**Kick-off: survey robot for flooded mines**

We survey abandoned mines, and we keep turning down flooded workings that divers can't enter. We need our own free-swimming underwater robot that hovers through shafts and galleries and maps them. We'll build three a year for our own crews.

**Water.** Depth 500 m, IP68, in silty, slightly acid fresh water. Old timber and cable hang in the shafts, so little should stick out.

**Handling.** It goes through a 1 m hatch on a single-line winch: at most 800 mm long, 700 mm wide and high, and 100 kg. On deck, one pull by hand must make everything that can hurt someone dead.

**Swimming.** It must move and turn in every direction, and make 0.4 m/s forward. Without power it must drift up, with no more than 1 kg of lift.

**Energy.** Seven hours at a mean of 320 W, from 25.2 V batteries to suit our chargers. Two people must be able to exchange the batteries on site in ten minutes. A 3 mm optical fibre is the only link in the water.

**Mapping.** It carries instruments that we already specify:
- multibeam sonar, 168 mm across, 100 long, 4.6 kg, looking ahead
- Doppler log, 114 across, 110 long, looking down
- inertial unit, 100 across, 80 high
- two scanning sonars, 50 across, 83 long
- gamma counter and magnetometer, up to 40 across, 134 long
- water probe, 50 across, 116 long

We also want colour pictures and surface profiles of rock 2 m away: ahead, behind, to both sides, above and below.

**Making and cost.** Our own machine shop builds it with two fitters. Its lathe turns up to 250 mm across, and its mill reaches 600 × 450 mm. Aim for €40,000 a robot, instruments excluded.

---

## What the mine asks

- **Pressure:** 500 m of water is 5 MPa. I test housings at 6 MPa.
- **Energy:** 7 h × 320 W = 2,240 Wh.
- **Rock:** the robot can press itself against a wall with all four forward thrusters, about 200 N at peak (estimate). It isn't shown that the bow laser's glass dome, 22.5 mm proud of its collar, bears this on a point of rock: its stress has to be worked out, or a guard added, before release.
- **Winch:** a body hauled up full of water weighs more than it does dry. This case sizes the lifting eye.

## A sealed ball, or a flooded body

| Body | At the brief's limits | Verdict |
|---|---|---|
| One sealed ball | To dive at 100 kg it may displace 100 litres, so 576 mm across; our lathe stops at 250 mm. One leak floods everything. | No |
| Open frame with foam blocks | Needs the same foam, and its corners and cables catch on timber | No |
| Flooded egg-shaped shell over a frame, with small dry housings | Largest turned diameter 200 mm | Chosen |

The frame is a box of 10 mm aluminium plates, 476 × 276 × 324 mm. The shell follows an ellipsoid with half-axes of 365 and 300 mm, flattened at the belly. A whole shell side would be 648 × 533 mm, too large for the mill, so each side is split into a fore and an aft half of 324 × 533 mm.

## Floating level

About 55 litres of syntactic foam at 350 kg/m³ lift 55 − 19.3 = 35.7 kg. With six trim weights and two shims, the budget is 86.6 kg against 86.9 litres: 0.3 kg of lift. Every pocket in the foam floods, because trapped air would shrink with depth and take the lift with it. A lighter foam would upset this balance.

The centre of buoyancy lies 10 mm above the centre of mass. The robot rests level, yet its thrusters can tip it.

## Eight thrusters for six motions

Four thrusters sit at the stern corners, two stand upright at the sides, and two lie at 45° on the starboard side. I take 35 N each, still to be tested.

| Motion | Available | Needed |
|---|---|---|
| Forward | 4 × 35 = 140 N | 18 N at 0.4 m/s (0.283 m², drag coefficient 0.8) |
| Up and down | 2 × 35 = 70 N | 3 N against the lift |
| Sideways | 2 × 35 × 0.71 = 50 N | drag only |
| Pitch | 4 × 35 × 0.19 = 27 N m | 86.6 × 9.81 × 0.01 = 8.5 N m |
| Yaw | 4 × 35 × 0.189 = 26 N m | drag only |
| Roll | 2 × 35 × 0.24 = 17 N m | 8.5 N m |

A straight cross tunnel for sideways thrust loses. At the height of the centre, where its thrust wouldn't roll the robot, the widest gap between housings is 81 mm, and a duct is 97 mm across. In the slanted pair, the forward parts and the yaw moments cancel. The price is foam lost to starboard, so the port shells get flooded rooms to keep the robot from listing.

Each motor gives 0.3 N m at 3,000 rpm and drives its propeller directly. It runs wet in plastic bushes, so there is no shaft seal to fail at 5 MPa. At 50 N, the duct's foot loads each of its two pulled M3 screws with 50 × 51 / 19 / 2 = 67 N.

## Keeping 50 bar out

Battery and computer tubes have a 154 mm bore and 8 mm walls. Hoop stress is 56 MPa, and about twice that where an M4 thread takes half the wall. An 18 mm cap sees 1.24 × 5 × (81/18)² = 126 MPa in its middle, about half of yield. The computer's front cap has 25 ports, so it stays 22 mm thick with no recess. All caps have two O-rings.

Stainless steel at the same walls would add about 16 kg on the battery housings alone. That breaks the 100 kg limit. Titanium works against the cost aim. Aluminium 6061 it is, hard anodised, with zinc anodes.

## Seven hours, exchanged through the sides

Each battery has 70 cells, seven in series for 25.2 V, and holds 1,260 Wh. Two give 2,520 / 320 = 7.9 h. They slide in from either side through the frame's plates, along four acetal guides. An exchange takes six screws and one plug a side.

## Seeing rock on six sides

Each direction has a camera and a scanner head with a ring of LEDs. In the head, the laser stands still and shines up a hollow spindle into a line lens that turns. No wire turns, so it can spin endlessly. The gear motor's 0.012 N m becomes 0.03 N m through 20 and 50 teeth. Two 686 bearings carry only the spindle, and I expect their friction to be below 0.001 N m.

## Pieces and how they are made

| Pieces | Material | Process |
|---|---|---|
| Shell panels | foam | milled, sealed, painted |
| Frame plates, battery lugs | aluminium 6061-T6 | laser cut, drilled, anodised |
| Lifting beam | aluminium 6061-T6 | water-jet cut from 25 mm plate, milled to 20 mm beside the eye, drilled, anodised |
| Tubes, caps, pots, rings, posts, sleeves | aluminium 6061-T6 | turned, drilled |
| Heat sinks | aluminium 6061-T6 | milled |
| Scanner carriers | aluminium 6061-T6 | turned, milled |
| Scanner spindles and pinions | brass C360 | turned, hobbed |
| Ducts, propellers, hoods, seats, brackets | PA12 | powder printed |
| Guides; feet | acetal; HDPE | turned; milled |
| Trim weights and shims | stainless steel 316 | laser cut |
| Circuit boards | FR4 | etched, assembled |

Printing suits 24 ducts a year, since a mould would never pay. It wants metal inserts or thread-forming screws, and bores reamed where a bush is pressed in. Foam carries no screw load: bonded aluminium sleeves pass the clamp force to the posts.

Bought: motors, speed controllers, cells, computer cards, glass domes, imagers, gear motors, lasers, connectors and all instruments.

## Cables and stopping

Twenty-five leads are potted into the computer's cap. Twenty-four unplug at their far ends, and the fibre's lead ends in its own socket. Most cables that pass the batteries lie 98 to 116 mm above or below the axis. The fibre plugs in from outside, beside the lifting beam. A grip and a snap hook take its pull; the hook opens 12 mm, because the eye's ring is 10 mm thick.

A magnet key on the mast enables thrusters and lasers. It is only ever pushed on, so that one pull draws it before a dive and after it. The key is moulded in rubber; a bead in its bore snaps into a groove round the switch's nose, and is bought to let go at 20 to 40 N; on a plain nose the key could shake off.

## Order of assembly and service

1. Dress both side plates, and join them over the battery guides.
2. Add the bottom deck and feet, then the stern bulkhead with the computer, then the bow bulkhead with the drive housing. Plug in while the top is open.
3. Close with the top deck, and plug in its leads through hand windows.
4. Fit beam, eye, covers and end shells; batteries and their round covers go in last.

Taking off the top covers, the end caps and end shells, the beam and the top deck reopens the inside.

## Check against the brief

| Target | Verdict |
|---|---|
| 800 × 700 × 700 mm | Met: 695 × 600 × 622, soles to eye, tether hook off |
| 100 kg | Met on paper: rated 85 kg, trimmed budget 86.6 kg |
| Single-line winch | Eye met on paper, winch still open: brim-full it weighs 86.6 + (138 − 86.9) = 138 kg, and the M10 eye is rated 230 kg, so a jerk of the rope may add 230 / 138 − 1 = 67%. An M8 eye, rated 140 kg, would leave nothing for it. The collar seats fully on a pad 25 mm wide; the rest of the beam is 20 mm, which spares weight and foam. The winch must be rated for 138 kg too, but the brief allows it only 100 kg: its rating has to be asked, and if it is only 100 kg, the robot must be raised through the surface so slowly that 38 kg of water have run out before it hangs clear. Let it drain, and take the tether's hook off the eye first. |
| 500 m, IP68 | To be tested: port holes concentrate stress in the caps, and its peak at 6 MPa has to be worked out first |
| Acid, silty water | To be tested: silt will wear the thrusters' bushes. Protection from acid isn't shown: zinc tends to crust over in fresh water, so another anode metal, such as magnesium, and its life have to be worked out |
| All motions, 0.4 m/s | To be tested; thrust is ample on paper |
| Drifts up, 1 kg at most | To be tested: 0.3 kg budgeted, then trimmed in a tank |
| 7 h at 320 W, 25.2 V | Met with fresh cells: 7.9 h. Below 2,240 / 2,520 = 89% of their capacity it is missed, so the loss to cold and age has to be measured, and the cells replaced in time. Seven cells charge to 29.4 V; whether our chargers give that is still to be confirmed |
| Exchange in 10 minutes | To be tested: 12 screws, two plugs |
| 3 mm fibre | Met: the tether is 3 mm thick, and the 2.4 GHz radio serves only above water |
| Instruments | Met: all eight carried at the brief's sizes, with the multibeam (168 × 100 mm) looking ahead and the log (114 × 110 mm) down |
| Pictures and profiles at 2 m | To be tested: petals narrow each view to 99° in one plane |
| Little to snag | Not yet met: eye, beam ends, feet, mast with antenna and key, hoods, laser heads and sonars stand out. Sloping foam fairings must lead timber and cable past the mast, beam ends and feet, with the key still in reach and no lens or sonar masked; trim has to be worked out anew. |
| One pull makes it dead | Met on deck: the key is only ever pushed on, so one pull stops thrusters and lasers; a screwed sleeve would have to be undone first after each dive. Not yet met is its hold in the water: a snag can draw it there, and the robot then drifts up without thrust, perhaps under a roof. Two pressure switches in series must bridge its contact well under water. Their place and closing depth have to be worked out, and it has to be tested that silt never keeps them closed on deck. |
| Lathe and mill | Met: 200 mm turned (limit 250), 533 × 324 mm milled (limit 600 × 450). The side plates are 456 × 468 mm, but the holes in their faces span only 390 × 409 mm. |
| €40,000 | Not costed: parts and shop hours must be priced before release; printed nylon, laser-cut plate and aluminium housings serve it |

## No fairings, and a key that a snag can draw

The model that follows has no fairings and no pressure switches. Both hold up its release, and must be on before the tank trials, because they change lift and trim.

design.py (build123d, millimetres) builds the pieces and their assembly, and ends with product, the parts list, where each made piece names the folder of its shop programs. Its other words: bodies: what moves as one, the first standing still; joins: how the copies of a body hold; joints: a tree, each at 0 in the pose drawn; couples: gears, screws, belts and cables; cables: drawn only; order: each copy with the way it comes from, and how far; show: about six seconds of the product at work; yearly: how many are made in a year; spec: the ratings, loads, sizes and flows of such a product; drives: what moves each axis; balances: it walks, flies, swims or balances. Part 1 of 4:

FILE: design.py
"""UX-1Neo: a hovering robot that maps flooded mines to 500 m.

An aluminium box frame carries two batteries, a computer housing, a drive housing, eight
thrusters, six cameras, six laser heads and the sonars. A flooded shell of buoyancy foam covers it.
Places are measured from the body's centre: x to the bow, y to port, z up.
"""

import math
from collections import defaultdict, namedtuple
from itertools import permutations

from build123d import *


# ---------------------------------------------------------------- body and shell
BODY_A, BODY_R, BODY_END = 365, 300, 350  # an ellipsoid about x, cut off at both ends
CENTRE_Z = 287  # the centre above the soles
KEEL_Z = 279  # the flat of the belly
SEAM = 0.5
SIDE_Y, END_X, DECK_Z = 138, 238, 162  # outer faces of the frame, on which the shell lies
POCKET_R = 10  # corners of milled pockets
BAY_W, BAY_Y, BAY_Z = 48, 96, 208  # the flooded bays of the science modules, aft under the top cover and forward under the bottom cover
AIR_WAY = 10  # the width of the ways by which air leaves a pocket, level with its roof
SEAM_Y, TOP_SEAM_X, SEAM_STEP, SEAM_BALL, SEAM_DEPTH = 229, -122, 1, 3, 0.5  # these seams of the side shells and the top aft cover are cut into the skin
CAP_R, CAP_X, NOSE_R, NOSE_X, TAIL_FLOOR_X = 135, 312, 88, 345, 338  # a flat rim lies round the nose's opening
COVER_B, COVER_ARCS, COVER_Y, COVER_STRIP, COVER_CORNER = 106, (96, 140), 240, 46, 10
TROUGH_Z = 190
TROUGH_ROWS = ((-300, 165, 58), (180, 249, 38))  # x, distance of the axis from the middle, radius
SCOOP_R, SCOOP_BEND, SCOOP_SWEEP = 51, 230, 100
TUNNEL_R, DUCT_SEAT_R, DUCT_SEAT_Z, DUCT_SEAT_FILLET = 41, 50, 104, 10
SIDE_SCREWS = ((134, 68), (56, -112))  # x, z in each quarter
COVER_SCREW, CAP_SCREW, TOP_SCREW, STERN_SCREW = (54, 82), (78, 84), (150, 105), (122, 92)
SIDE_SCREW_Y, CAP_SCREW_X, TOP_SCREW_Z, STERN_SCREW_X = 255, 325, 239, 300  # where the heads bear
SHELL_CBORE, POST_HOLE, POST_D, TOMMY_D = 12, 13, 12, 3
SLEEVE_D, SLEEVE_L, SLEEVE_FLANGE, SLEEVE_GLUE = 8, 17, (11, 1.5), 0.2  # under each screw's head, down to its post

# ---------------------------------------------------------------- frame
PLATE_T = 10
FRAME_X, FRAME_Y, FRAME_Z = END_X - PLATE_T, SIDE_Y - PLATE_T, DECK_Z - PLATE_T  # inner faces
EDGE_Y, EDGE_Z = SIDE_Y - PLATE_T / 2, DECK_Z - PLATE_T / 2
BULKHEAD_SCREW_Z, DECK_END_Y, DECK_SCREW_X = (-130, -45, 45, 130), (-55, 100), 55
DECK_WAIST, DECK_FORE_Y, DECK_AFT_Y = 80, 125, 112
LONG_POST, SHORT_POST = SIDE_SCREW_Y - SLEEVE_L - SIDE_Y, TOP_SCREW_Z - SLEEVE_L - DECK_Z
END_POST, STERN_POST = CAP_SCREW_X - SLEEVE_L - END_X, STERN_SCREW_X - SLEEVE_L - END_X
PIN_D, PIN_L, DECK_PIN_X, BULKHEAD_PIN_Z = 3, 10, 38, 88  # ISO 8752 spring pins, half in each piece
BEAM_W, BEAM_Z, BEAM_RISE, BEAM_SCREW_X = 20, 246, 10, 5
BEAM_END_Y, BEAM_END_Z = 143, (268, 289)  # its ends stand out of the skin
EYE_Z, EYE_RING, EYE_RISE, EYE_ROOM = 290, (17.5, 5), 22.5, 25  # DIN 580 M10: radii of ring and wire; the radius kept free for it to turn
EYE_STUD, EYE_PITCH, EYE_PAD = 17, 1.5, 25  # its thread is coarse, unlike the connectors'; the beam is as wide as its collar there
HOOK_L, HOOK_WIRE, HOOK_WIDE, HOOK_EYE, TETHER_ANGLE, TETHER_BEND = 80, 8, 40, 12, 50, 20
HEAVE_WAY, ANODE_SIZE, DECK_ANODE = 28, (15, 12), (70, -20)  # half the width of the way for a heave thruster's plug
EAR = 15  # half the width of the ears that carry the surge thrusters
FOOT_X, FOOT_T, FOOT_LAP, FOOT_SOLE, FOOT_TOP = 116, 12, 12, 15, 49  # sole and top are half widths
FOOT_KNEE_Z, FOOT_SEAT_Z, FOOT_LAP_Z, FOOT_SCREW_Z, FOOT_TIE_Z = 237, 222, 198, 209, 268
TONGUE, FOOT_SCREW_X = 17, 9
GUIDE_D, GUIDE_PIN, GUIDE_R, GUIDE_ANGLE = 25, 12, 98, 33
PAYLOAD_X, PAYLOAD_Y, PAYLOAD_WAY, NAV_CIRCLE = 90, (-70, 30), (18, 64, 100), 80  # way for the plug: half width, y from and to
FIBRE_AT, FIBRE_SCREW, FIBRE_WELL, BRACKET_T = (-32, 72, 232), (14, 266), (-58, 44, 100), 4  # the tether's socket; half pitch and z of its bracket's screws; x, and y from and to, of the room for the fingers
TRIM_SIZE, TRIM_SHIM_T, TRIM_SCREW_X = (100, 50, 10), 2, 35  # in water a weight is 345 g, a shim 69 g
Station = namedtuple("Station", "x y turn weights shims room")  # under the bottom deck; room: the highest stack, in weights
TRIM_STATIONS = (Station(141, 35, 90, 2, 2, 5), Station(0, 87, 0, 1, 0, 3), Station(0, -87, 0, 1, 0, 3), Station(-160, 68, 0, 1, 0, 3), Station(-160, -68, 0, 1, 0, 3))
# Windows and notches, as x and y from and to. Those of the top deck let a hand to the plugs; all let the air out, and save weight.
DECK_WINDOWS = {
    1: ((86, 260, -28, 72), (86, 136, -104, 104), (-196, -98, 42, 96), (-196, -108, -96, -42), (-260, -184, -24, 24), (-54, 66, 54, 94), (-72, 66, -94, -54)),
    -1: ((166, 260, -28, 84), (120, 154, 12, 58), (-260, -208, -40, 84), (-260, -172, -140, -84), (-182, -138, 42, 92), (-182, -138, -72, -42), (-22, 22, 52, 94), (-22, 22, -94, -52), (-112, -54, -98, 8), (50, 78, 0, 104), (118, 142, -92, -14)),
}
SIDE_WINDOWS = ((114, 180, -46, 46), (72, 208, 90, 136), (72, 114, -138, -72), (148, 208, 56, 80))  # fore, and mirrored aft
BOW_WINDOWS = ((72, 120, -68, 68), (74, 120, 100, 142), (74, 120, -142, -100))  # to port, and mirrored to starboard
STERN_WINDOWS = ((34, 118, 106, 142),)
PLUG_HOLE, FINGER_SLOT, LEAD_NOTCH = 24, (64, 26), 18  # for a plug; for a plug and two fingers; half the width of the notch for a sway thruster's lead
VENT_D, VENT_AT = 16, (108, 58)  # y, z of the stern's air vents

# ---------------------------------------------------------------- thrusters (z points to the nose, the foot lies at +x)
DUCT_R, DUCT_BORE_R, DUCT_HALF, DUCT_TAIL_R, DUCT_LIP = 48.5, 39, 23, 44.5, 3
DUCT_BAND_Z, DUCT_STEP, DUCT_PAD = 4, 0.5, (13, 1)  # the raised band round the mouth; width and height of the pads on it
NOSE_VENT, NOSE_VENT_Z, NOSE_VENT_ANGLES = (1.6, 3), 35, (24, 38, 52, 128, 142, 156, 170)  # to either side of the foot
DUCT_FOOT, DUCT_FOOT_Z, DUCT_FOOT_PITCH, DUCT_FOOT_W = 51, -5, 19, 28  # T200 foot: four M3 on a 19 square
HUB_R, HUB_WALL, NOSE_Z, NOSE_TIP, TAIL_Z, TAIL_TIP, VANE_T = 20, 2.5, 32, 68, -9, -45, 2.5
ARM_TIP_R, ARM_TIP_W, ARM_SEAT_Z, ARM_SCREW_Z, ARM_T, ARM_GRIP = 44.2, 7.6, 12, 16.5, 4.5, 2.2
BASE_Z, WEB_Z, TUBE_D, NOSE_SCREW_R, NOSE_GRIP = 17, (22, 25), 12, 14, 3
STATOR_D, STATOR_Z, STATOR_TEETH = 28, (3, 16), 9
ROTOR_D, ROTOR_Z, ROTOR_POLES, SHAFT_D, END_PLAY = 35, (-4.2, 16), 12, 5, 0.2
BUSH_D, BUSH_L, BUSH_FLANGE, COLLAR_SIZE, SHAFT_FLAT = 7, 5, (11, 1), (10, 6), 2
KEY_WAY, KEY_ANGLE = 4, 45  # for the collar's set screw, between two arms and beside the cable
PROP_R, PROP_PITCH, PROP_SCREW_R, BLADES, BLADE_Z = 38, 72, 9, 3, 2
BLADE_ROWS = ((16, 18, 2.8), (26, 26, 2.2), (33, 28, 1.8), (39, 23, 1.4))  # radius, chord, thickness
LEAD_D, LEAD_X, LEAD_Z = 5, 11, 36  # the motor's cable rises at x and leaves the hub at z
SURGE_X, SURGE_Y, SURGE_Z = -175, SIDE_Y + DUCT_FOOT, TROUGH_Z
EAR_X = SURGE_X + DUCT_FOOT_Z
HEAVE_Y, HEAVE_Z = COVER_Y, 133
SWAY_X, SWAY_Y, SWAY_ANGLE = 232, 219, 45
PYLON_SIZE, PYLON_SCREW = (44, 32), 16.5
WEDGE_X, WEDGE_W, WEDGE_SCREW, SWAY_CABLE_X = (178, 207), 34, (195, 10), 214
WEDGE_GRIP, DUCT_SCREW_REACH = 6, 6  # under the heads of the duct's screws, so that the outer ones too have a whole seat; how far they go into the duct

# ---------------------------------------------------------------- cameras and laser heads (z points out of the dome)
HEAD_D, HEAD_FLOOR, HEAD_CIRCLE = 66, 14, 44
LAND_H, SEAL_CORD, DOME_WALL, DOME_PLAY = 1.5, 2, 4, 0.1  # the dome bears on a land and squeezes its O-ring by a quarter; the ring never pinches the glass
Head = namedtuple("Head", "d face bore seal flange dome ring_d top circle screws collar", defaults=(None,))
CAMERA = Head(d=66, face=62, bore=40, seal=45, flange=53, dome=(46, 25), ring_d=66, top=70, circle=59.5, screws=6)  # dome: across its foot, radius
LASER = Head(d=84, face=68, bore=52, seal=58, flange=68, dome=(58, 29), ring_d=86, top=77, circle=77, screws=12, collar=(69, 3))  # collar: across, high
LASER_NECK = 28
HOOD_T, HOOD_D, HOOD_SKIRT, HOOD_TIP_R, PETAL_T = 2, 72, 12, 40, 3.2
LONG_PETAL, SHORT_PETAL = (25, 16, 19), (15, 10, 10)  # half width at root and tip, height
TALL_POST, BOARD_POST, BOARD_T = 40, 10, 1.6
IMAGER_W, IMAGER_T, IMAGER_SCREW, IMAGER_POST, IMAGER_SHIM = 28, 2, 10, 28, 0.5
IMAGER_Z = HEAD_FLOOR + IMAGER_POST + IMAGER_SHIM  # the lens's entrance pupil, 15 higher, lies at the dome's centre; the shims are chosen to bring it there
CARRIER_Z, CARRIER_T, CARRIER_HUB, CARRIER_POSTS = HEAD_FLOOR + TALL_POST, 4, (18, 22), (20, (0, 105, 255))  # hub: across, length; posts: radius, angles
LED_Z = CARRIER_Z + CARRIER_T + BOARD_POST
WIRE_R, WIRE_ANGLES, WIRE_D, HEAD_SOCKET_R = 23.4, (60, 135, 300), 0.8, 18.2  # supply, motor, laser
WIRE_SLOT, CARRIER_SLOT_R, BOARD_SLOT_R = 8, 20, 22  # the leads are laid in from the rim, with their plugs on: width, and the floors
BEARING_SIZE, BEARING_RING, BEARING_GAP, CIRCLIP = (6, 13, 5), 8.2, 2, (5.7, 0.7)  # 686
GEAR_MODULE, WHEEL_TEETH, PINION_TEETH, GEAR_Z, BACKLASH = 0.5, 50, 20, (60.5, 63.5), 0.06
PINION_HUB = (8, 4)
JOURNAL_FIT, SEAT_FITS, BEARING_FLOAT = 0.003, (0.01, -0.006), 0.05  # k5; H7 below and M7 above; the rib is so much narrower than the spacer
GEAR_CENTRES = GEAR_MODULE * (WHEEL_TEETH + PINION_TEETH) / 2
SCAN_MOTOR_D, SCAN_MOTOR_L, SCAN_MOTOR_SCREW, SCAN_SHAFT, SCAN_PILOT = 15, 28, 5.5, 3, 6
DRUM_D, DRUM_TOP, LENS_D, LENS_H, BEAM_BORE = 14, 82, 9, 8, 3
LENS_L, LENS_SLOPE = 9, 47
HOME_R, HOME_D = 9.8, 2.5  # the home mark is a hole in the wheel, under a reflective sensor
DIODE_Z = (26, 42)
LED_BOARD_D, LED_BOARD_BORE = 49, 16
SEAT_SCREW, SEAT_GRIP, SEAT_PIN, HEAD_PIN = 26, 4, 10.5, (21, 9)
SEAT_SLOT, MAST_WINDOW, RISER_WINDOW = (20, 9), (22, 24), (18, 24)  # for the fingers on a plug: wide, and the roof's thickness; wide, high
SIDE_SEAT, DECK_SEAT, END_SEAT = (39, 20), (12, 10), (12, 0)  # height, tilt toward the bow
SIDE_CAMERA, SIDE_LASER = (173, -95), (-158, -90)  # x, z of the seats
DECK_CAMERA, DECK_LASER, TOP_SONAR = (185, -66), (-152, 0), (190, 103)  # x, y
BOW_CAMERA, STERN_CAMERA, END_LASER, STERN_SONAR = (23, -176), (50, -135), (0, 157), (-105, -155)  # y, z
MAST_H, MAST_T, MAST_TILT, MAST_KNEE, MAST_Y, MAST_BLADE = 33, 6, 15, (-62, 64), 32, 38
MAST_SHELF, MAST_LEADS = 16, (-208, 72)  # x, y of the sockets in which its leads end
ANTENNA_AT, STOP_AT, MAIN_AT, LANYARD_AT = (0, 25), (-21, 10), (21, 10), (-15, 30)  # y, and the way up from the mast's knee
ANTENNA_L, MAIN_L, LANYARD_D = 110, 24, 6
REED_NOSE, KEY_SLEEVE, KEY_L = (18, 26), (20, 42), 56  # the stop switch's nose, from and to; the key's sleeve: across, its end
KEY_BEAD = ((12, 21), (11.2, 21.4), (11.2, 22.6), (12, 23))  # diameter and z of the groove round the nose, and of the key's bead in it
SONAR_D, SONAR_H, SONAR_CIRCLE, TOP_RISER, STERN_RISER = 50, 83, 36, 32, 18
MULTIBEAM_D, MULTIBEAM_L, MULTIBEAM_SCREW, MULTIBEAM_PLUG_Z = 168, 100, (30, 48), 70
LOG_SIZE, INERTIAL_SIZE, INERTIAL_PLUG_Z, PROBE_Y, PROBE_AXIS, MULTIBEAM_FACE = (114, 110), (100, 80), 30, (-90, 44), 21, 6
WATER_PROBE, WATER_PROBE_D = (-82, 45), 36  # x, y

# ---------------------------------------------------------------- wet connectors, measured from the receptacle's seat
# Each cable is potted into a penetrator at one end, and has a plug with a locking sleeve at the other, where a hand reaches it.
HEXAGON, LOCK_NUT, STUD_HOLE, NECK_D = (15, 5), (14, 3), 10.2, 14  # across flats, high; a receptacle is aimed in a plain hole, and held by its nut
BARREL_D, BARREL_Z = 12, (12, 22)  # M12 x 1, for the sleeve; a plug comes off after its length
PLUG_D, PLUG_SLEEVE, PLUG_L, CABLE_D = 16, 44, 60, 5
ELBOW_Z, ELBOW_TAIL = 35, 32  # a right-angle plug: its axis, and its tail along x
GLAND_L, POWER_GLAND_L, SOCKET_TAIL = 24, 30, 12
POWER_D, POWER_AXIS, POWER_BARREL, POWER_L = 22, 24, (18, 16, 26), 60  # the battery's: M18 x 1, from and to along x
POWER_FLANGE, POWER_SCREW = (24, 44, 4), (-3, 17)  # the screws lie to one side, so that it goes on one way only

# ---------------------------------------------------------------- dry housings
WALL, CAP_FLANGE, SPIGOT, SPIGOT_PLAY, CAP_RECESS, CAP_SCREWS = 8, 8, 14, 0.1, 4, 6
CAP_T = CAP_FLANGE + SPIGOT - CAP_RECESS  # the cap's middle
LEAD_IN = (0.9, 2.2)  # the tubes' mouths, wider than the O-rings: across a side, along
CORD, GROOVE_W, GROOVE_DEPTH, GROOVE_Z = 3, 4, 2.35, (4, 10)  # middles of the two grooves, from the flange
BIG_BORE, SMALL_BORE = 154, 100
BATTERY_TUBE, COMPUTER_TUBE, DRIVE_TUBE = 176, 150, 130
LATCH_POST = 60
BATTERY_Y = SIDE_Y + LATCH_POST  # the outer face
BATTERY_PLUG, BATTERY_VENT, HANDLE_AT, HANDLE_SIZE, LATCH_X, LUG_T = (52, 24), (50, -27), (-52, 42), (14, 34, 10), 100, 4  # handle: wide, high, thick
CELL_D, CELL_L, CELL_PITCH, CELL_HOLDER = 21, 70, 21.4, 4  # 21700
CELL_Z, PACK_BOARD, BATTERY_ANODE = 11, (30, 50, 6), (0, -50)  # the protection board lies at the lid: half width, half length, thickness
COMPUTER_X, COMPUTER_FLANGE_D, COMPUTER_CIRCLE = -324, 200, 186  # x of the tube's rear end
GLAND_RINGS, COMPUTER_VENT = ((63, 16), (35, 9)), (58, 0)  # radius and number of the computer's penetrators; its vacuum port lies under the tail cap
STACK_SIZE, STACK_POST, STACK_EAR, STACK_HANGER = (96, 90), 20, 2, 50  # PC/104 outline
SPREADER_SIZE, GAP_PAD = (72, 86, 6), 4  # the pad is squeezed by a fifth
STACK_SCREWS = ((-42.86, 40), (-42.86, -40), (42.86, 36.2), (42.86, -37.46))  # PC/104 holes
LEAK_SIZE, LEAK_INSET = (16, 5, 3), 4.5  # the probes lie on the end of a cap's spigot
DRIVE_X, DRIVE_RING, DRIVE_PLUGS = 156, 31, 7
SADDLE_Y, SADDLE_W, SADDLE_SCREW_Z, SADDLE_EAR, SLIT = 55, 14, 72, 10.5, 1.5
SINK_W, SINK_H, SINK_SCREW, ESC_SIZE = 28, 33, 10, (17, 32, 4)
POWER_BOARD_D, POWER_POST_R, ESC_LEAD_R = 90, 38, 16

# ---------------------------------------------------------------- threads
PITCH = {2: 0.4, 3: 0.5, 4: 0.7, 5: 0.8, 8: 1.25, 10: 1, 12: 1, 16: 1.5, 18: 1}  # from M10 up they are the connectors' fine threads
CLEAR = {2: 2.4, 3: 3.4, 4: 4.5, 5: 5.5}
HEAD_SIZE = {2: 3.8, 3: 5.5, 4: 7, 5: 8.5}  # ISO 4762
INSERT_L, STUD_L, POST_AF = {3: 5, 4: 8}, {3: 6, 5: 8}, {3: 5.5, 5: 8}
FORMING_D, FORMING_L, FORMING_PILOT = 2.2, 9.5, 1.7  # thread-forming screws in the thrusters
DRILL_POINT, EDGE = 118, 0.5  # EDGE: the usual chamfer
PRINT_PLAY = 0.2  # a side

DOWN = (Align.CENTER, Align.CENTER, Align.MAX)
SIGNS = (1, -1)
FAR = 400  # beyond the skin
OVER = Rot(180, 0, 0)  # turns a piece upside down


# ================================================================ sketches and holes
Bore = namedtuple("Bore", "at d depth along tap tap_depth through", defaults=((0, 0, -1), 0, 0, False))
Pocket = namedtuple("Pocket", "name outline low high")


def polar(r, degrees):
    return r * math.cos(math.radians(degrees)), r * math.sin(math.radians(degrees))


def ring_of(r, count, first=0, about=(0, 0)):
    """Evenly spaced points on a circle."""
    return [(about[0] + x, about[1] + y) for x, y in (polar(r, first + 360 * k / count) for k in range(count))]


def corners(x, y, about=(0, 0)):
    """The four points of a rectangular pattern."""
    return [(about[0] + a * x, about[1] + b * y) for a in SIGNS for b in SIGNS]


def patch(x0, x1, y0, y1, r=POCKET_R):
    """A rectangle between these edges, with round corners."""
    with BuildSketch() as sketch:
        with Locations(((x0 + x1) / 2, (y0 + y1) / 2)):
            RectangleRounded(abs(x1 - x0), abs(y1 - y0), r) if r else Rectangle(abs(x1 - x0), abs(y1 - y0))
    return sketch.sketch


def disc(x, y, r, stretch=0):
    """A circle, or a slot whose two centres lie stretch apart along x."""
    with BuildSketch() as sketch:
        with Locations((x, y)):
            SlotCenterToCenter(stretch, 2 * r) if stretch else Circle(r)
    return sketch.sketch


def outline(points, r=0, plane=Plane.XY):
    """A polygon, with all corners rounded if r is given."""
    area = sum(a[0] * b[1] - a[1] * b[0] for a, b in zip(points, [*points[1:], points[0]]))
    with BuildSketch(plane) as sketch:
        Polygon(*(points if area > 0 else points[::-1]), align=None)
        if r:
            fillet(sketch.vertices(), r)
    return sketch.sketch


def turned(outside, inside=()):
    """The half section of a turned piece, from (diameter, z) lists that both run upward."""
    inside = inside or [(0, outside[0][1]), (0, outside[-1][1])]
    return outline([(d / 2, z) for d, z in [*outside, *inside[::-1]]], plane=Plane.XZ)


def channel(r, height):
    """A U about the origin: half round below, straight up to height."""
    with BuildSketch() as sketch:
        with BuildLine():
            ThreePointArc((-r, 0), (0, -r), (r, 0))
            Polyline((r, 0), (r, height), (-r, height), (-r, 0))
        make_face()
    return sketch.sketch


def clear(at, d, depth, along=(0, 0, -1)):
    """A plain hole through a wall of that depth."""
    return Bore(at, d, depth, along, through=True)


def tapped(at, size, depth, along=(0, 0, -1), through=False):
    """A tapped hole; a blind one is drilled three pitches deeper."""
    core = round(size - PITCH[size] + 0.01, 1)
    return Bore(at, core, depth if through else depth + 3 * PITCH[size], along, size, depth, through)


def pin_hole(at, along=(0, 0, -1)):
    """Half of a spring pin goes in here."""
    return Bore(at, PIN_D, PIN_L / 2 + 1, along)


def drilled(holes):
    """The solids that drills and taps take away."""
    tools = []
    for hole in holes:
        r = (hole.tap or hole.d) / 2
        points = [(0, 0), (r, 0), (r, hole.depth), (0, hole.depth)]
        if not hole.through:
            point = hole.d / 2 / math.tan(math.radians(DRILL_POINT / 2))
            step = [(r, hole.tap_depth), (hole.d / 2, hole.tap_depth)] if hole.tap else []
            points = [(0, 0), (r, 0), *step, (hole.d / 2, hole.depth), (0, hole.depth + point)]
        section = Face(Wire.make_polygon([(x, 0, z) for x, z in points]))
        tools.append(Plane(hole.at, z_dir=hole.along) * Solid.revolve(section, 360, Axis.Z))
    return tools


def rod(d, z0, z1, x=0, y=0):
    return Pos(x, y, z0) * Solid.make_cylinder(d / 2, z1 - z0)


def insert_hole(size):
    """Room for a heat-set insert and its screw's tip, down from z = 0."""
    return rod(size + 1, -INSERT_L[size] - 2.5, 0)


def window(size, z):
    """A way along y, about the height z."""
    return extrude(Plane.XZ * patch(-size[0] / 2, size[0] / 2, z - size[1] / 2, z + size[1] / 2, 4), HEAD_D, both=True, mode=Mode.PRIVATE)


def sunk_hole(size, grip, length=FAR):
    """A screw's way up through grip to z = 0, with room for its head and the key below."""
    return [rod(CLEAR[size], -grip, 1), rod(HEAD_SIZE[size] + 1, -grip - length, -grip)]


def pierced(plan, thickness, holes):
    with BuildPart() as plate:
        extrude(plan, thickness)
        add(drilled(holes), mode=Mode.SUBTRACT)
    return plate.part


def lathed(profile, holes=()):
    with BuildPart() as piece:
        revolve(turned(*profile), Axis.Z)
        if holes:
            add(drilled(holes), mode=Mode.SUBTRACT)
    return piece.part


def prism(pocket):
    return Solid.extrude(Pos(0, 0, pocket.low) * pocket.outline.face(), (0, 0, pocket.high - pocket.low))


def gear_outline(teeth):
    """Involute teeth of 20 degrees, one of them on +x."""
    pitch_r = GEAR_MODULE * teeth / 2
    base_r, root_r, tip_r = pitch_r * math.cos(math.radians(20)), pitch_r - 1.25 * GEAR_MODULE, pitch_r + GEAR_MODULE

    def half_tooth(r):
        roll = [math.tan(a) - a for a in (math.radians(20), math.acos(min(base_r / r, 1)))]
        return math.degrees((math.pi * GEAR_MODULE / 2 - BACKLASH) / (2 * pitch_r) + roll[0] - roll[1])

    with BuildSketch() as sketch:
        with BuildLine():
            for k in range(teeth):
                rise, fall, next_rise = ([polar(r, 360 * n / teeth + s * half_tooth(r)) for r in (root_r, pitch_r, tip_r)] for n, s in ((k, -1), (k, 1), (k + 1, -1)))
                ThreePointArc(*rise)
                Line(rise[2], fall[2])
                ThreePointArc(*fall[::-1])
                Line(fall[0], next_rise[0])
        make_face()
    return sketch.sketch


# ================================================================ shell
# Every panel is milled from a block of buoyancy foam, sealed with epoxy and painted. Each is drawn as it lies on the
# machine, about the body's centre with z pointing outward. "up" and "hand" say which way its y and x point on the robot.
# The panels hold 55 litres, and in that grade weigh 19.3 kg. With six trim weights and two shims the robot then weighs 86.6 kg and displaces 86.9 litres:
# it floats up by 0.3 kg in fresh water, level, with its centre of buoyancy 10 over its centre of mass. No lighter grade may be used.
# All pockets flood, so that this holds at any depth.
def skin_section(plane):
    """Half of the body's outline, with its long axis along the plane's x."""
    with BuildSketch(plane) as sketch:
        Ellipse(BODY_A, BODY_R)
        Rectangle(2 * BODY_END, FAR, align=(Align.CENTER, Align.MIN), mode=Mode.INTERSECT)
    return sketch.sketch


def trough(side):
    """The gully that leads water to a surge thruster: it tapers and runs out toward the bow."""
    with BuildPart() as cut:
        loft([Plane((x, side * TROUGH_Z, out), (0, 1, 0), (1, 0, 0)) * channel(r, FAR - out) for x, out, r in TROUGH_ROWS], ruled=True)
    return cut.part


def scoop_place(end):
    """The axis that a sway thruster's scoop bends round, in the frame of the body; x points to the scoop's middle."""
    out = Vector(*polar(1, -SWAY_ANGLE if end > 0 else SWAY_ANGLE - 180))
    return Plane(Vector(end * SWAY_X, -SWAY_Y) + out * SCOOP_BEND, -out, (0, 0, 1)).location


def scoop():
    with BuildPart() as cut:
        revolve(Rot(0, 0, -SCOOP_SWEEP / 2) * Plane((SCOOP_BEND, 0, 0), (0, 0, 1), (0, 1, 0)).location * Rot(0, 0, 180) * channel(SCOOP_R, 80), Axis.Z, SCOOP_SWEEP)
    return cut.part


def duct_seat(side, start, open_side):
    """The room of a heave thruster's duct, from start outward; in the side shells it opens to the outside."""
    with BuildPart() as cut:
        extrude(Plane.XZ.offset(-side * start) * Pos(0, HEAVE_Y) * (channel(DUCT_SEAT_R, 80) if open_side else disc(0, 0, DUCT_SEAT_R)), 160, dir=(0, side, 0))
        fillet(cut.faces().sort_by(Axis.Y)[0 if side > 0 else -1].edges(), DUCT_SEAT_FILLET)
    return cut.part


def skin_x(z):
    """Half the length of the body at that distance from its axis."""
    return BODY_A * math.sqrt(1 - (z / BODY_R) ** 2)


def ring_seam_outline():
    """The seam round the middle of a side is a ledge at SEAM_Y; this is its wall."""
    half = skin_x(SEAM_Y + SEAM_STEP)
    with BuildSketch() as sketch:
        Ellipse(half, half * BODY_R / BODY_A)
    return sketch.sketch


def over_skin(at):
    """The centre of the ball that cuts a seam there."""
    return at + Vector(at.X / BODY_A**2, at.Y / BODY_R**2, at.Z / BODY_R**2).normalized() * (SEAM_BALL / 2 - SEAM_DEPTH)


def level_seam(end):
    """Start, middle and end of the arc on which a ball cuts the seam at half height."""
    spots = [Vector(end * skin_x(z), 0, z) for z in (SEAM_Y, (SEAM_Y + SIDE_Y) / 2, SIDE_Y + SEAM_BALL)]
    return [over_skin(at) for at in spots]


def top_seam():
    """The same for the seam across the top aft cover."""
    x, r = TOP_SEAM_X, BODY_R * math.sqrt(1 - (TOP_SEAM_X / BODY_A) ** 2)
    spots = [Vector(x, y, math.sqrt(r**2 - y**2)) for y in (-SIDE_Y - SEAM_BALL, 0, SIDE_Y + SEAM_BALL)]
    return [over_skin(at) for at in spots]


def seam_groove(points):
    way = Edge.make_three_point_arc(*points)
    with BuildPart() as groove:
        sweep(Plane(way @ 0, z_dir=way % 0) * disc(0, 0, SEAM_BALL / 2), way)
    return groove.part


def cover_outline(shrink=0):
    """The round cover: an oval of four arcs, with a strip over the heave tunnel."""
    with BuildSketch() as sketch:
        for s in SIGNS:
            with Locations((0, s * (COVER_ARCS[1] - COVER_B))):
                Circle(COVER_ARCS[1] - shrink, mode=Mode.ADD if s > 0 else Mode.INTERSECT)
        fillet([v for v in sketch.vertices() if abs(v.X) > 1], COVER_ARCS[0] - shrink)
        RectangleRounded(2 * (COVER_STRIP - shrink), 2 * (TROUGH_Z - 25), POCKET_R)
        fillet([v for v in sketch.vertices() if abs(abs(v.X) - COVER_STRIP + shrink) < 0.01 and abs(v.Y) < COVER_B], COVER_CORNER + shrink)
    return sketch.sketch


def side_shell_outline(end):
    return patch(end * SEAM / 2, end * 330, -270, 270, 0)


def side_shell_pockets(up, end):
    """up: 1 on the starboard side, -1 to port. end: 1 fore, -1 aft."""
    (cam_x, cam_z), (laser_x, laser_z) = SIDE_CAMERA, SIDE_LASER
    pockets = [
        Pocket("cover recess", cover_outline(), COVER_Y, FAR),
        Pocket("battery way", disc(0, 0, BIG_BORE / 2 + WALL + 2), SIDE_Y, FAR),
        Pocket("battery lug way", patch(end * 50, end * (LATCH_X + 14), -34, 34), SIDE_Y, FAR),
        Pocket("heave pylon way", patch(-HEAVE_WAY, HEAVE_WAY, up * 110, up * 176), SIDE_Y, FAR),
    ]
    if end > 0:
        pockets += [
            Pocket("camera port", disc(cam_x + 25, up * cam_z, HOOD_TIP_R + 1, 14), SIDE_Y, FAR),
            Pocket("camera seat room", disc(cam_x - 6, up * cam_z, HEAD_D / 2 + 2, 12), SIDE_Y, 216),
            Pocket("battery cable way", patch(80, 160, -8, 40), SIDE_Y, 215),
            Pocket("battery plug room", patch(80, 140, 8, 40), SIDE_Y, 234),
        ]
    else:
        pockets += [
            Pocket("laser port", disc(laser_x + 18, up * laser_z, LASER.ring_d / 2 + 1, 12), SIDE_Y, FAR),
            Pocket("laser seat room", disc(laser_x - 6, up * laser_z, HEAD_D / 2 + 2, 12), SIDE_Y, 202),
            *(Pocket("surge foot way", outline([(-128, s * TROUGH_Z - 24), (-128, s * TROUGH_Z + 24), (-310, s * TROUGH_Z + 58), (-310, s * TROUGH_Z - 58)], POCKET_R), SIDE_Y, FAR) for s in SIGNS),
        ]
    if up < 0:  # these take buoyancy from the port side, against the scoops and sway thrusters to starboard, so that no ballast goes on a list
        pockets += [Pocket("flooded room", patch(end * 146, end * x, -z, 42), SIDE_Y, floor) for x, z, floor in ((256, 104, 172), (216, 94, 208), (236, 42, 208), (186, 80, 232))]
    else:
        pockets.append(Pocket("sway wedge way", patch(end * (WEDGE_X[0] - 3), end * (SWAY_CABLE_X + 12), -21, 21), SIDE_Y, FAR))
    return pockets


def shell_screw_holes(points, back, post, head):
    """Room for a post from the back, and for a sleeve and its recessed screw from the front."""
    floor = head - SLEEVE_FLANGE[1]
    pockets = [Pocket("screw recess", disc(x, y, SHELL_CBORE / 2), floor, FAR) for x, y in points]
    pockets += [Pocket("screw hole", disc(x, y, (SLEEVE_D + SLEEVE_GLUE) / 2), back, floor) for x, y in points]
    return pockets + [Pocket("post hole", disc(x, y, POST_HOLE / 2), back, back + post + 1) for x, y in points if post]


def side_shell_holes(up, end):
    holes = shell_screw_holes([(end * x, up * z) for x, z in SIDE_SCREWS], SIDE_Y, LONG_POST, SIDE_SCREW_Y)
    return holes + [Pocket("post hole", disc(end * COVER_SCREW[0], s * COVER_SCREW[1], POST_HOLE / 2), SIDE_Y, COVER_Y + 0.5) for s in SIGNS]


def side_shell(up, end):
    with BuildPart() as shell:
        revolve(skin_section(Plane.XY), Axis.X, 180)
        extrude(Pos(0, 0, SIDE_Y) * side_shell_outline(end), FAR, mode=Mode.INTERSECT)
        with BuildSketch(Plane.XY.offset(SEAM_Y)):
            Circle(FAR)
            add(ring_seam_outline(), mode=Mode.SUBTRACT)
        extrude(amount=2 * SEAM_STEP, mode=Mode.SUBTRACT)
        for side in SIGNS:
            add(trough(side), mode=Mode.SUBTRACT)
        if up > 0:
            add(SIDE_FRAMES[up].inverse() * scoop_place(end) * scoop(), mode=Mode.SUBTRACT)
        else:
            add(seam_groove(level_seam(end)), mode=Mode.SUBTRACT)
        for pocket in side_shell_pockets(up, end) + side_shell_holes(up, end):
            add(prism(pocket), mode=Mode.SUBTRACT)
        extrude(Plane.XZ * Pos(0, HEAVE_Y) * channel(TUNNEL_R, 80), TROUGH_Z, both=True, mode=Mode.SUBTRACT)
        add([duct_seat(up, DUCT_SEAT_Z, True), duct_seat(-up, TROUGH_Z - 10, True)], mode=Mode.SUBTRACT)
    return shell.part


def make_starboard_fore_shell():
    return side_shell(1, 1)


def make_starboard_aft_shell():
    return side_shell(1, -1)


def make_port_fore_shell():
    return side_shell(-1, 1)


def make_port_aft_shell():
    return side_shell(-1, -1)


def round_cover_outline():
    with BuildSketch() as sketch:
        add(cover_outline(SEAM))
        Rectangle(FAR, 2 * 143, mode=Mode.INTERSECT)  # ends level with the troughs' floors
    return sketch.sketch


def round_cover_pockets(up):
    return [p for p in side_shell_pockets(up, -1) if p.name == "laser port"] + shell_screw_holes(corners(*COVER_SCREW), COVER_Y, 0, SIDE_SCREW_Y)


def round_cover(up):
    """Closes the battery's way, and is the outer wall of the heave tunnel."""
    with BuildPart() as cover:
        revolve(skin_section(Plane.XY), Axis.X, 180)
        extrude(Pos(0, 0, COVER_Y) * round_cover_outline(), FAR, mode=Mode.INTERSECT)
        extrude(Plane.XZ * disc(0, HEAVE_Y, TUNNEL_R), TROUGH_Z, both=True, mode=Mode.SUBTRACT)
        add(duct_seat(up, DUCT_SEAT_Z, False), mode=Mode.SUBTRACT)
        for pocket in round_cover_pockets(up):
            add(prism(pocket), mode=Mode.SUBTRACT)
    return cover.part


def make_starboard_cover():
    return round_cover(1)


def make_port_cover():
    return round_cover(-1)


def air_way(x0, y0, x1, y1, low, high):
    """A slot along x or y, between the middles of its ends"""
    half = AIR_WAY / 2
    return Pocket("air way", patch(x0 - half, x1 + half, y0 - half, y1 + half, half - 0.5), low, high)


STERN_SCREWS = [(s * STERN_SCREW[0], STERN_SCREW[1]) for s in SIGNS]


def end_ports(hand):
    """Ways for the heads in the bow (hand 1) or the stern (hand -1)."""
    y, z = BOW_CAMERA if hand > 0 else STERN_CAMERA
    return [
        Pocket("laser port", disc(*END_LASER, LASER.ring_d / 2 + 1), END_X, FAR),
        Pocket("camera port", disc(hand * y, z, HOOD_TIP_R + 1), END_X, FAR),
    ]


def end_shell_outline():
    return patch(SEAM - SIDE_Y, SIDE_Y - SEAM, -232, 232, 0)


def end_shell_pockets(hand):
    pockets = [
        Pocket("cap recess", disc(0, 0, CAP_R), CAP_X, FAR),
        Pocket("middle bore", disc(0, 0, NOSE_R), END_X, FAR),
        *end_ports(hand),
        *(Pocket("screw head rebate", patch(s * (EDGE_Y - 7), s * (EDGE_Y + 20), -146, 146), END_X, END_X + 6) for s in SIGNS),
        *(air_way(s * EDGE_Y - 20, 139, s * EDGE_Y + 20, 139, END_X, END_X + 6) for s in SIGNS),  # from the rebates to the bulkhead's windows
        *(Pocket("screw head recess", disc(hand * y, s * EDGE_Z, POST_HOLE / 2), END_X, END_X + 6) for y in DECK_END_Y for s in SIGNS),
        *(Pocket("post hole", disc(x, y, POST_HOLE / 2), END_X, CAP_X + 0.5) for x, y in corners(*CAP_SCREW)),
    ]
    if hand < 0:
        pockets.append(Pocket("sonar port", disc(hand * STERN_SONAR[0], STERN_SONAR[1], SONAR_D / 2 + 1.5), END_X, FAR))
        pockets.append(Pocket("flooded room", patch(-120, 120, -68, 68), END_X, 286))  # its water cools the computer housing
        pockets.append(air_way(0, NOSE_R - AIR_WAY, 0, END_LASER[1], END_X, END_X + 6))
        pockets += shell_screw_holes(STERN_SCREWS, END_X, STERN_POST, STERN_SCREW_X)
    return pockets


def end_cap_outline():
    return disc(0, 0, CAP_R - SEAM)


def end_cap_pockets(hand):
    middle = [Pocket("sonar opening", disc(0, 0, NOSE_R), CAP_X, FAR)]
    if hand < 0:
        middle = [Pocket("computer room", disc(0, 0, NOSE_R), CAP_X, TAIL_FLOOR_X), Pocket("vacuum port room", disc(-COMPUTER_VENT[0], COMPUTER_VENT[1], PLUG_HOLE / 2), CAP_X, TAIL_FLOOR_X + 7)]
    return [*middle, *end_ports(hand), *shell_screw_holes(corners(*CAP_SCREW), CAP_X, 0, CAP_SCREW_X)]


def end_panel(hand, plan, back, pockets, top=FAR):
    with BuildPart() as panel:
        revolve(skin_section(Plane((0, 0, 0), (0, 0, 1), (-1, 0, 0))), Axis.Z)
        extrude(Pos(0, 0, back) * plan, top - back, mode=Mode.INTERSECT)
        add(END_FRAMES[hand].inverse() * scoop_place(hand) * scoop(), mode=Mode.SUBTRACT)
        for pocket in pockets:
            add(prism(pocket), mode=Mode.SUBTRACT)
    return panel.part


def make_bow_shell():
    return end_panel(1, end_shell_outline(), END_X, end_shell_pockets(1))


def make_stern_shell():
    return end_panel(-1, end_shell_outline(), END_X, end_shell_pockets(-1))


def make_nose_cap():
    return end_panel(1, end_cap_outline(), CAP_X, end_cap_pockets(1), NOSE_X)


def make_tail_cap():
    return end_panel(-1, end_cap_outline(), CAP_X, end_cap_pockets(-1))


def top_cover_outline(end):
    return patch(end * (BEAM_W / 2 + SEAM), end * (END_X - SEAM), SEAM - SIDE_Y, SIDE_Y - SEAM, 0)


def bottom_cover_outline():
    return patch(SEAM - END_X, END_X - SEAM, SEAM - SIDE_Y, SIDE_Y - SEAM, 0)


def deck_camera_port(hand):
    return Pocket("camera port", disc(DECK_CAMERA[0] + 11, hand * DECK_CAMERA[1], HOOD_TIP_R + 2, 10), DECK_Z, FAR)


def stern_pockets():
    """What the top and bottom covers share aft."""
    return [
        Pocket("laser port", disc(*DECK_LASER, LASER.ring_d / 2 + 2), DECK_Z, FAR),
        *(Pocket("thruster ear room", patch(EAR_X - EAR - 2, -128, s * 114, s * 150), DECK_Z, SURGE_Z + EAR + 1) for s in SIGNS),
    ]


def deck_screw_rebates(end):
    return [Pocket("screw head rebate", patch(-end * BEAM_W, end * (DECK_WAIST + 20), s * (EDGE_Y - 7), s * (EDGE_Y + 20)), DECK_Z, DECK_Z + 6) for s in SIGNS]  # it also lets the air from beside the deck


def payload_bay(end):
    return Pocket("payload bay", patch(end * PAYLOAD_X - BAY_W / 2, end * PAYLOAD_X + BAY_W / 2, -BAY_Y, BAY_Y), DECK_Z, BAY_Z)


def trim_room(station):
    half_x, half_y = (size / 2 + 3 for size in TRIM_SIZE[:2][:: -1 if station.turn else 1])
    return Pocket("trim room", patch(station.x - half_x, station.x + half_x, -station.y - half_y, half_y - station.y), DECK_Z, DECK_Z + station.room * TRIM_SIZE[2] + 6)


def top_cover_pockets(end):
    """Every pocket is open to a port at the height of its roof, so that none keeps its air."""
    pockets = [
        Pocket("inertial unit room", disc(0, 0, INERTIAL_SIZE[0] / 2 + 3), DECK_Z, DECK_Z + INERTIAL_SIZE[1] + 2),
        Pocket("eye port", disc(0, 0, EYE_ROOM), DECK_Z, FAR),
        *deck_screw_rebates(end),
    ]
    if end > 0:
        pockets += [deck_camera_port(1), Pocket("sonar port", disc(*TOP_SONAR, SONAR_D / 2 + 1.5), DECK_Z, FAR)]
        pockets.append(Pocket("bow laser plug room", patch(150, 250, -31, 31), DECK_Z, 185))
    else:
        pockets += [payload_bay(end), *stern_pockets(), Pocket("mast port", patch(-250, -170, -MAST_Y - 3, MAST_Y + 3), DECK_Z, FAR)]
        pockets.append(Pocket("mast lead room", patch(-250, MAST_LEADS[0] + 14, -MAST_LEADS[1] - 12, MAST_LEADS[1] + 12), DECK_Z, 196))
        pockets.append(Pocket("fibre plug well", patch(FIBRE_WELL[0], BEAM_W, *FIBRE_WELL[1:]), DECK_Z, FAR))
    return pockets + shell_screw_holes([(end * TOP_SCREW[0], s * TOP_SCREW[1]) for s in SIGNS], DECK_Z, SHORT_POST, TOP_SCREW_Z)


def bottom_cover_pockets():
    """The cover is drawn keel up, so that its y points to starboard."""
    return [
        payload_bay(1),
        *(trim_room(station) for station in TRIM_STATIONS),
        Pocket("water probe room", disc(WATER_PROBE[0], -WATER_PROBE[1], SONAR_D / 2 + 2), DECK_Z, DECK_Z + 22),
        Pocket("Doppler log port", disc(0, 0, 59), DECK_Z, FAR),
        Pocket("way to the trim rooms", patch(-28, 28, -75, 75), DECK_Z, trim_room(TRIM_STATIONS[1]).high),  # it leaves no thin web beside the port
        Pocket("water probe port", disc(WATER_PROBE[0], -WATER_PROBE[1], WATER_PROBE_D / 2 + 3), DECK_Z, FAR),
        deck_camera_port(-1),
        *stern_pockets(),
        Pocket("bow camera plug room", patch(160, 250, -BOW_CAMERA[0] - 38, -BOW_CAMERA[0] + 38), DECK_Z, 198),
        Pocket("stern sonar room", patch(-250, -180, -STERN_SONAR[0] - 28, 150), DECK_Z, 175),
        *(Pocket("foot lap room", patch(x - FOOT_TOP - 8, x + FOOT_TOP + 8, y * (FRAME_Y - FOOT_LAP - 2), y * 150), DECK_Z, FOOT_SEAT_Z + FOOT_LAP + 1) for x, y in corners(FOOT_X, 1)),
        *(Pocket("foot screw room", patch(x - TONGUE - 5, x + TONGUE + 5, y * (FRAME_Y - FOOT_LAP - 5), y * 150), DECK_Z, FOOT_SCREW_Z + 8) for x, y in corners(FOOT_X, 1)),
        *(Pocket("foot way", patch(x - FOOT_TOP - 4, x + FOOT_TOP + 4, y * (SIDE_Y - FOOT_T - 1), y * 150, 4.5), DECK_Z, FAR) for x, y in corners(FOOT_X, 1)),
        *(Pocket("screw head rebate", patch(-70, 70, s * (EDGE_Y - 7), s * (EDGE_Y + 20)), DECK_Z, DECK_Z + 6) for s in SIGNS),
        *shell_screw_holes(corners(*TOP_SCREW), DECK_Z, SHORT_POST, TOP_SCREW_Z),
    ]


def deck_cover(plan, top, pockets, seam=None):
    with BuildPart() as cover:
        revolve(skin_section(Plane.XY), Axis.X, 180)
        extrude(Pos(0, 0, DECK_Z) * plan, top - DECK_Z, mode=Mode.INTERSECT)
        if seam:
            add(seam_groove(seam), mode=Mode.SUBTRACT)
        for pocket in pockets:
            add(prism(pocket), mode=Mode.SUBTRACT)
    return cover.part


def make_top_fore_cover():
    return deck_cover(top_cover_outline(1), FAR, top_cover_pockets(1))


def make_top_aft_cover():
    return deck_cover(top_cover_outline(-1), FAR, top_cover_pockets(-1), top_seam())


def make_bottom_cover():
    return deck_cover(bottom_cover_outline(), KEEL_Z, bottom_cover_pockets())


SIDE_FRAMES = {1: Rot(90, 0, 0), -1: Rot(-90, 0, 0)}  # starboard, port
END_FRAMES = {1: Plane.YZ.location, -1: Rot(0, 0, 180) * Plane.YZ.location}  # bow, stern
DECK_FRAMES = {1: Location(), -1: Rot(180, 0, 0)}  # top, bottom


# ================================================================ frame
# Plates of 6061, cut by laser, then drilled and tapped. Holes go right through, so that the side plates serve on either side.
def plate_holes(size, points, threaded=False, thickness=PLATE_T):
    return [tapped((x, y, thickness), size, thickness, through=True) if threaded else clear((x, y, thickness), CLEAR[size], thickness) for x, y in points]


def plate_pins(points):
    return [clear((x, y, PLATE_T), PIN_D, PLATE_T) for x, y in points]


def seat_pins(about=(0, 0), across=False):
    return [(about[0] + s * SEAT_SCREW, about[1] - SEAT_PIN) if across else (about[0] + SEAT_PIN, about[1] + s * SEAT_SCREW) for s in SIGNS]


def head_pins(about=(0, 0), hand=1):
    """They lie to one side, so that a head goes on one way only."""
    return [(about[0] + s * HEAD_PIN[0], about[1] + hand * HEAD_PIN[1]) for s in SIGNS]


def seat_screws(about=(0, 0), across=False):
    return ring_of(SEAT_SCREW, 2, 0 if across else 90, about)


def head_screws(about=(0, 0)):
    return ring_of(HEAD_CIRCLE / 2, 4, 45, about)


def sonar_screws(about=(0, 0)):
    return ring_of(SONAR_CIRCLE / 2, 4, 45, about)


def duct_screws(about=(0, 0)):
    return corners(DUCT_FOOT_PITCH / 2, DUCT_FOOT_PITCH / 2, about)


def plate_plan(shapes, windows):
    """The shapes as one outline with round inside corners, less the windows."""
    with BuildSketch() as plan:
        add(shapes)
        square = [v for v in plan.vertices() if sum(plan.face().is_inside((v.X + x, v.Y + y, 0)) for x, y in corners(0.5, 0.5)) == 3]
        if square:
            fillet(square, 4)
        add(windows, mode=Mode.SUBTRACT)
    return plan.sketch


GUIDES = corners(*polar(GUIDE_R, GUIDE_ANGLE))
SHELL_POSTS = [(s * x, z) for x, z in SIDE_SCREWS for s in SIGNS] + corners(*COVER_SCREW)
LATCH_POSTS = [(s * LATCH_X, 0) for s in SIGNS]
PYLON_SCREWS = [(s * PYLON_SCREW, HEAVE_Z + DUCT_FOOT_Z) for s in SIGNS]


def plug_shift(size):
    """How far aft of its seat a tilted head's plug passes the plate."""
    return round((size[0] + PLATE_T / 2) * math.tan(math.radians(size[1])))


def mirrored(windows):
    return [patch(s * x0, s * x1, y0, y1) for x0, x1, y0, y1 in windows for s in SIGNS]


def side_plate_plan():
    """x to the bow, y up."""
    return plate_plan(
        [
            patch(-FRAME_X, FRAME_X, -FRAME_Z, FRAME_Z, 0),
            patch(-BEAM_W / 2, BEAM_W / 2, 0, BEAM_Z, 0),
            patch(EAR_X - EAR, EAR_X + EAR, -SURGE_Z - EAR, SURGE_Z + EAR, 3),
            *(patch(s * FOOT_X - TONGUE, s * FOOT_X + TONGUE, 0, -FOOT_SEAT_Z, 0) for s in SIGNS),
        ],
        [
            disc(0, 0, BIG_BORE / 2 + WALL + 0.5),
            *(disc(x - plug_shift(SIDE_SEAT), z, FINGER_SLOT[1] / 2, FINGER_SLOT[0] - FINGER_SLOT[1]) for x, z in (SIDE_CAMERA, SIDE_LASER)),
            *(patch(s * WEDGE_X[1], s * FAR, -LEAD_NOTCH, LEAD_NOTCH, 6) for s in SIGNS),
            *mirrored(SIDE_WINDOWS),
            patch(-42, 42, -134, -98),
        ],
    )

def side_plate_holes():
    middle = PLATE_T / 2
    return [
        *plate_holes(5, SHELL_POSTS),
        *plate_holes(5, LATCH_POSTS + [(x + s * FOOT_SCREW_X, -FOOT_SCREW_Z) for x in (FOOT_X, -FOOT_X) for s in SIGNS], threaded=True),
        *plate_holes(3, [at for s in SIGNS for at in duct_screws((EAR_X, s * SURGE_Z))]),
        *plate_holes(4, seat_screws(SIDE_CAMERA) + seat_screws(SIDE_LASER) + PYLON_SCREWS + corners(*WEDGE_SCREW)),
        *(clear((x, z, PLATE_T), GUIDE_PIN, PLATE_T) for x, z in GUIDES),
        *(tapped((s * FRAME_X, z, middle), 5, 12, (-s, 0, 0)) for z in BULKHEAD_SCREW_Z for s in SIGNS),
        *(tapped((x, z, middle), 5, 12, (0, -z / FRAME_Z, 0)) for x, z in corners(DECK_SCREW_X, FRAME_Z)),
        *(tapped((s * BEAM_SCREW_X, BEAM_Z, middle), 5, 15, (0, -1, 0)) for s in SIGNS),
        *plate_pins(seat_pins(SIDE_CAMERA) + seat_pins(SIDE_LASER)),
        *(pin_hole((s * FRAME_X, BULKHEAD_PIN_Z, middle), (-s, 0, 0)) for s in SIGNS),
        *(pin_hole((DECK_PIN_X, s * FRAME_Z, middle), (0, -s, 0)) for s in SIGNS),
    ]


def make_side_plate():
    return pierced(side_plate_plan(), PLATE_T, side_plate_holes())


NAV_SCREWS = ring_of(NAV_CIRCLE / 2, 4, 45)
DECK_PINS = [(DECK_PIN_X, s * EDGE_Y) for s in SIGNS]


def payload_screws(level):
    return [(-level * PAYLOAD_X, level * y) for y in PAYLOAD_Y]


def trim_screws(x=0, y=0, turn=0):
    return ring_of(TRIM_SCREW_X, 2, turn, (x, y))


def deck_plan(level):
    """The waist lies on the side plates; fore and aft the deck passes between their ears and tongues. level: 1 top, -1 bottom."""
    half, near, far = PAYLOAD_WAY
    plugs = [(DECK_CAMERA[0] - plug_shift(DECK_SEAT), DECK_CAMERA[1]), DECK_LASER, *([TOP_SONAR] if level > 0 else [WATER_PROBE, (0, 0)])]
    with BuildSketch() as plan:
        add([patch(-DECK_WAIST, DECK_WAIST, SEAM - SIDE_Y, SIDE_Y - SEAM, 0), patch(0, FRAME_X, -DECK_FORE_Y, DECK_FORE_Y, 0), patch(-FRAME_X, 0, -DECK_AFT_Y, DECK_AFT_Y, 0)])
        add([patch(-HEAVE_WAY, HEAVE_WAY, s * 105, s * FAR, 6) for s in SIGNS], mode=Mode.SUBTRACT)
        add([disc(*at, PLUG_HOLE / 2) for at in plugs], mode=Mode.SUBTRACT)
        add(patch(-level * PAYLOAD_X - half, -level * PAYLOAD_X + half, level * near, level * far), mode=Mode.SUBTRACT)
        add([patch(*edges) for edges in DECK_WINDOWS[level]], mode=Mode.SUBTRACT)
        if level > 0:  # forks, into which the sockets of the mast's leads slide
            add([disc(MAST_LEADS[0] + STUD_HOLE, s * MAST_LEADS[1], STUD_HOLE / 2, 2 * STUD_HOLE) for s in SIGNS], mode=Mode.SUBTRACT)
    return plan.sketch


def deck_holes(level):
    trim = [at for station in TRIM_STATIONS for at in trim_screws(*station[:3])] if level < 0 else []
    return [
        *plate_holes(5, [*trim, DECK_ANODE], threaded=True),
        *plate_holes(5, corners(DECK_SCREW_X, EDGE_Y) + corners(*TOP_SCREW) + NAV_SCREWS + payload_screws(level)),
        *plate_holes(4, seat_screws(DECK_CAMERA) + head_screws(DECK_LASER) + sonar_screws(TOP_SONAR if level > 0 else WATER_PROBE)),
        *plate_pins(seat_pins(DECK_CAMERA) + head_pins(DECK_LASER, -1) + DECK_PINS),
        *(tapped((s * FRAME_X, y, PLATE_T / 2), 5, 12, (-s, 0, 0)) for y in DECK_END_Y for s in SIGNS),
    ]


def make_top_deck():
    return pierced(deck_plan(1), PLATE_T, deck_holes(1))


def make_deck():
    return pierced(deck_plan(-1), PLATE_T, deck_holes(-1))


BULKHEAD_SCREWS = [(s * EDGE_Y, z) for z in BULKHEAD_SCREW_Z for s in SIGNS] + [(y, s * EDGE_Z) for y in DECK_END_Y for s in SIGNS]
BULKHEAD_PINS = [(s * EDGE_Y, BULKHEAD_PIN_Z) for s in SIGNS]
SADDLE_SCREWS = corners(SADDLE_Y, SADDLE_SCREW_Z)
COMPUTER_SCREWS = ring_of(COMPUTER_CIRCLE / 2, 6)


def bulkhead_plan(tongue, windows):
    """x to port, y up."""
    laser_tongue = patch(END_LASER[0] - 26, END_LASER[0] + 26, 0, END_LASER[1] + 25, 6)
    return plate_plan([patch(-SIDE_Y, SIDE_Y, -DECK_Z, DECK_Z, 0), laser_tongue, tongue], [disc(*END_LASER, PLUG_HOLE / 2), *windows])


def bulkhead_holes():
    return plate_holes(5, BULKHEAD_SCREWS + corners(*CAP_SCREW)) + plate_holes(4, head_screws(END_LASER)) + plate_pins(BULKHEAD_PINS + head_pins(END_LASER))


def bow_bulkhead_plan():
    y, z = BOW_CAMERA
    return bulkhead_plan(patch(y - HEAD_D / 2, y + HEAD_D / 2, 0, z - 19, 6), [disc(y, z, PLUG_HOLE / 2), disc(0, MULTIBEAM_PLUG_Z, PLUG_HOLE / 2), *mirrored(BOW_WINDOWS), patch(-62, 62, 92, 124), patch(-62, 62, -140, -86), patch(-50, 50, -36, 36)])


def bow_bulkhead_holes():
    return bulkhead_holes() + plate_holes(5, corners(*MULTIBEAM_SCREW)) + plate_holes(5, SADDLE_SCREWS, threaded=True) + plate_holes(4, seat_screws(BOW_CAMERA, across=True)) + plate_pins(seat_pins(BOW_CAMERA, across=True))


def make_bow_bulkhead():
    return pierced(bow_bulkhead_plan(), PLATE_T, bow_bulkhead_holes())


def stern_bulkhead_plan():
    y, z = STERN_SONAR
    return bulkhead_plan(patch(y - 21, y + 21, 0, z - 19, 6), [disc(0, 0, BIG_BORE / 2 + WALL + 0.5), disc(y, z, PLUG_HOLE / 2), disc(*STERN_CAMERA, PLUG_HOLE / 2), *(disc(*at, VENT_D / 2) for at in corners(*VENT_AT)), *mirrored(STERN_WINDOWS), patch(-74, 10, -142, -104)])


def stern_bulkhead_holes():
    return bulkhead_holes() + plate_holes(5, STERN_SCREWS) + plate_holes(5, COMPUTER_SCREWS, threaded=True) + plate_holes(4, seat_screws(STERN_CAMERA, across=True) + sonar_screws(STERN_SONAR)) + plate_pins(seat_pins(STERN_CAMERA, across=True))


def make_stern_bulkhead():
    return pierced(stern_bulkhead_plan(), PLATE_T, stern_bulkhead_holes())


BEAM_END = BEAM_END_Z[1] - BEAM_Z


def beam_plan():
    """An arch that follows the skin, from side plate to side plate; x across the robot, y up from the side plates' tongues."""
    with BuildSketch() as plan:
        with Locations((0, -BEAM_Z)):
            Circle(BODY_R - SEAM)
        add(patch(SEAM - SIDE_Y, SIDE_Y - SEAM, 0, FAR, 0), mode=Mode.INTERSECT)
        add(patch(-BEAM_END_Y, BEAM_END_Y, BEAM_END_Z[0] - BEAM_Z, BEAM_END, 5))
        add(patch(-EYE_ROOM, EYE_ROOM, EYE_Z - BEAM_Z, FAR, 2), mode=Mode.SUBTRACT)
        with BuildLine():
            ThreePointArc((FRAME_Y - 8, 0), (0, BEAM_RISE), (8 - FRAME_Y, 0))
            Line((8 - FRAME_Y, 0), (FRAME_Y - 8, 0))
        make_face(mode=Mode.SUBTRACT)
    return plan.sketch


def beam_holes():
    screws = [clear((x, BEAM_END, BEAM_W / 2 + z), CLEAR[5], BEAM_END, (0, -1, 0)) for x, z in corners(EDGE_Y, BEAM_SCREW_X)]
    bracket = [tapped((FIBRE_AT[1] + s * FIBRE_SCREW[0], FIBRE_SCREW[1] - BEAM_Z, 0), 4, 10, (0, 0, 1)) for s in SIGNS]
    deep = EYE_STUD + 3
    return [*screws, *bracket, Bore((0, EYE_Z - BEAM_Z, BEAM_W / 2), 10 - EYE_PITCH, deep + 3 * EYE_PITCH, (0, -1, 0), 10, deep)]


def eye_pad_plan():
    with BuildSketch() as plan:
        add(beam_plan())
        add(patch(-EYE_PAD / 2, EYE_PAD / 2, 0, FAR, 0), mode=Mode.INTERSECT)
    return plan.sketch
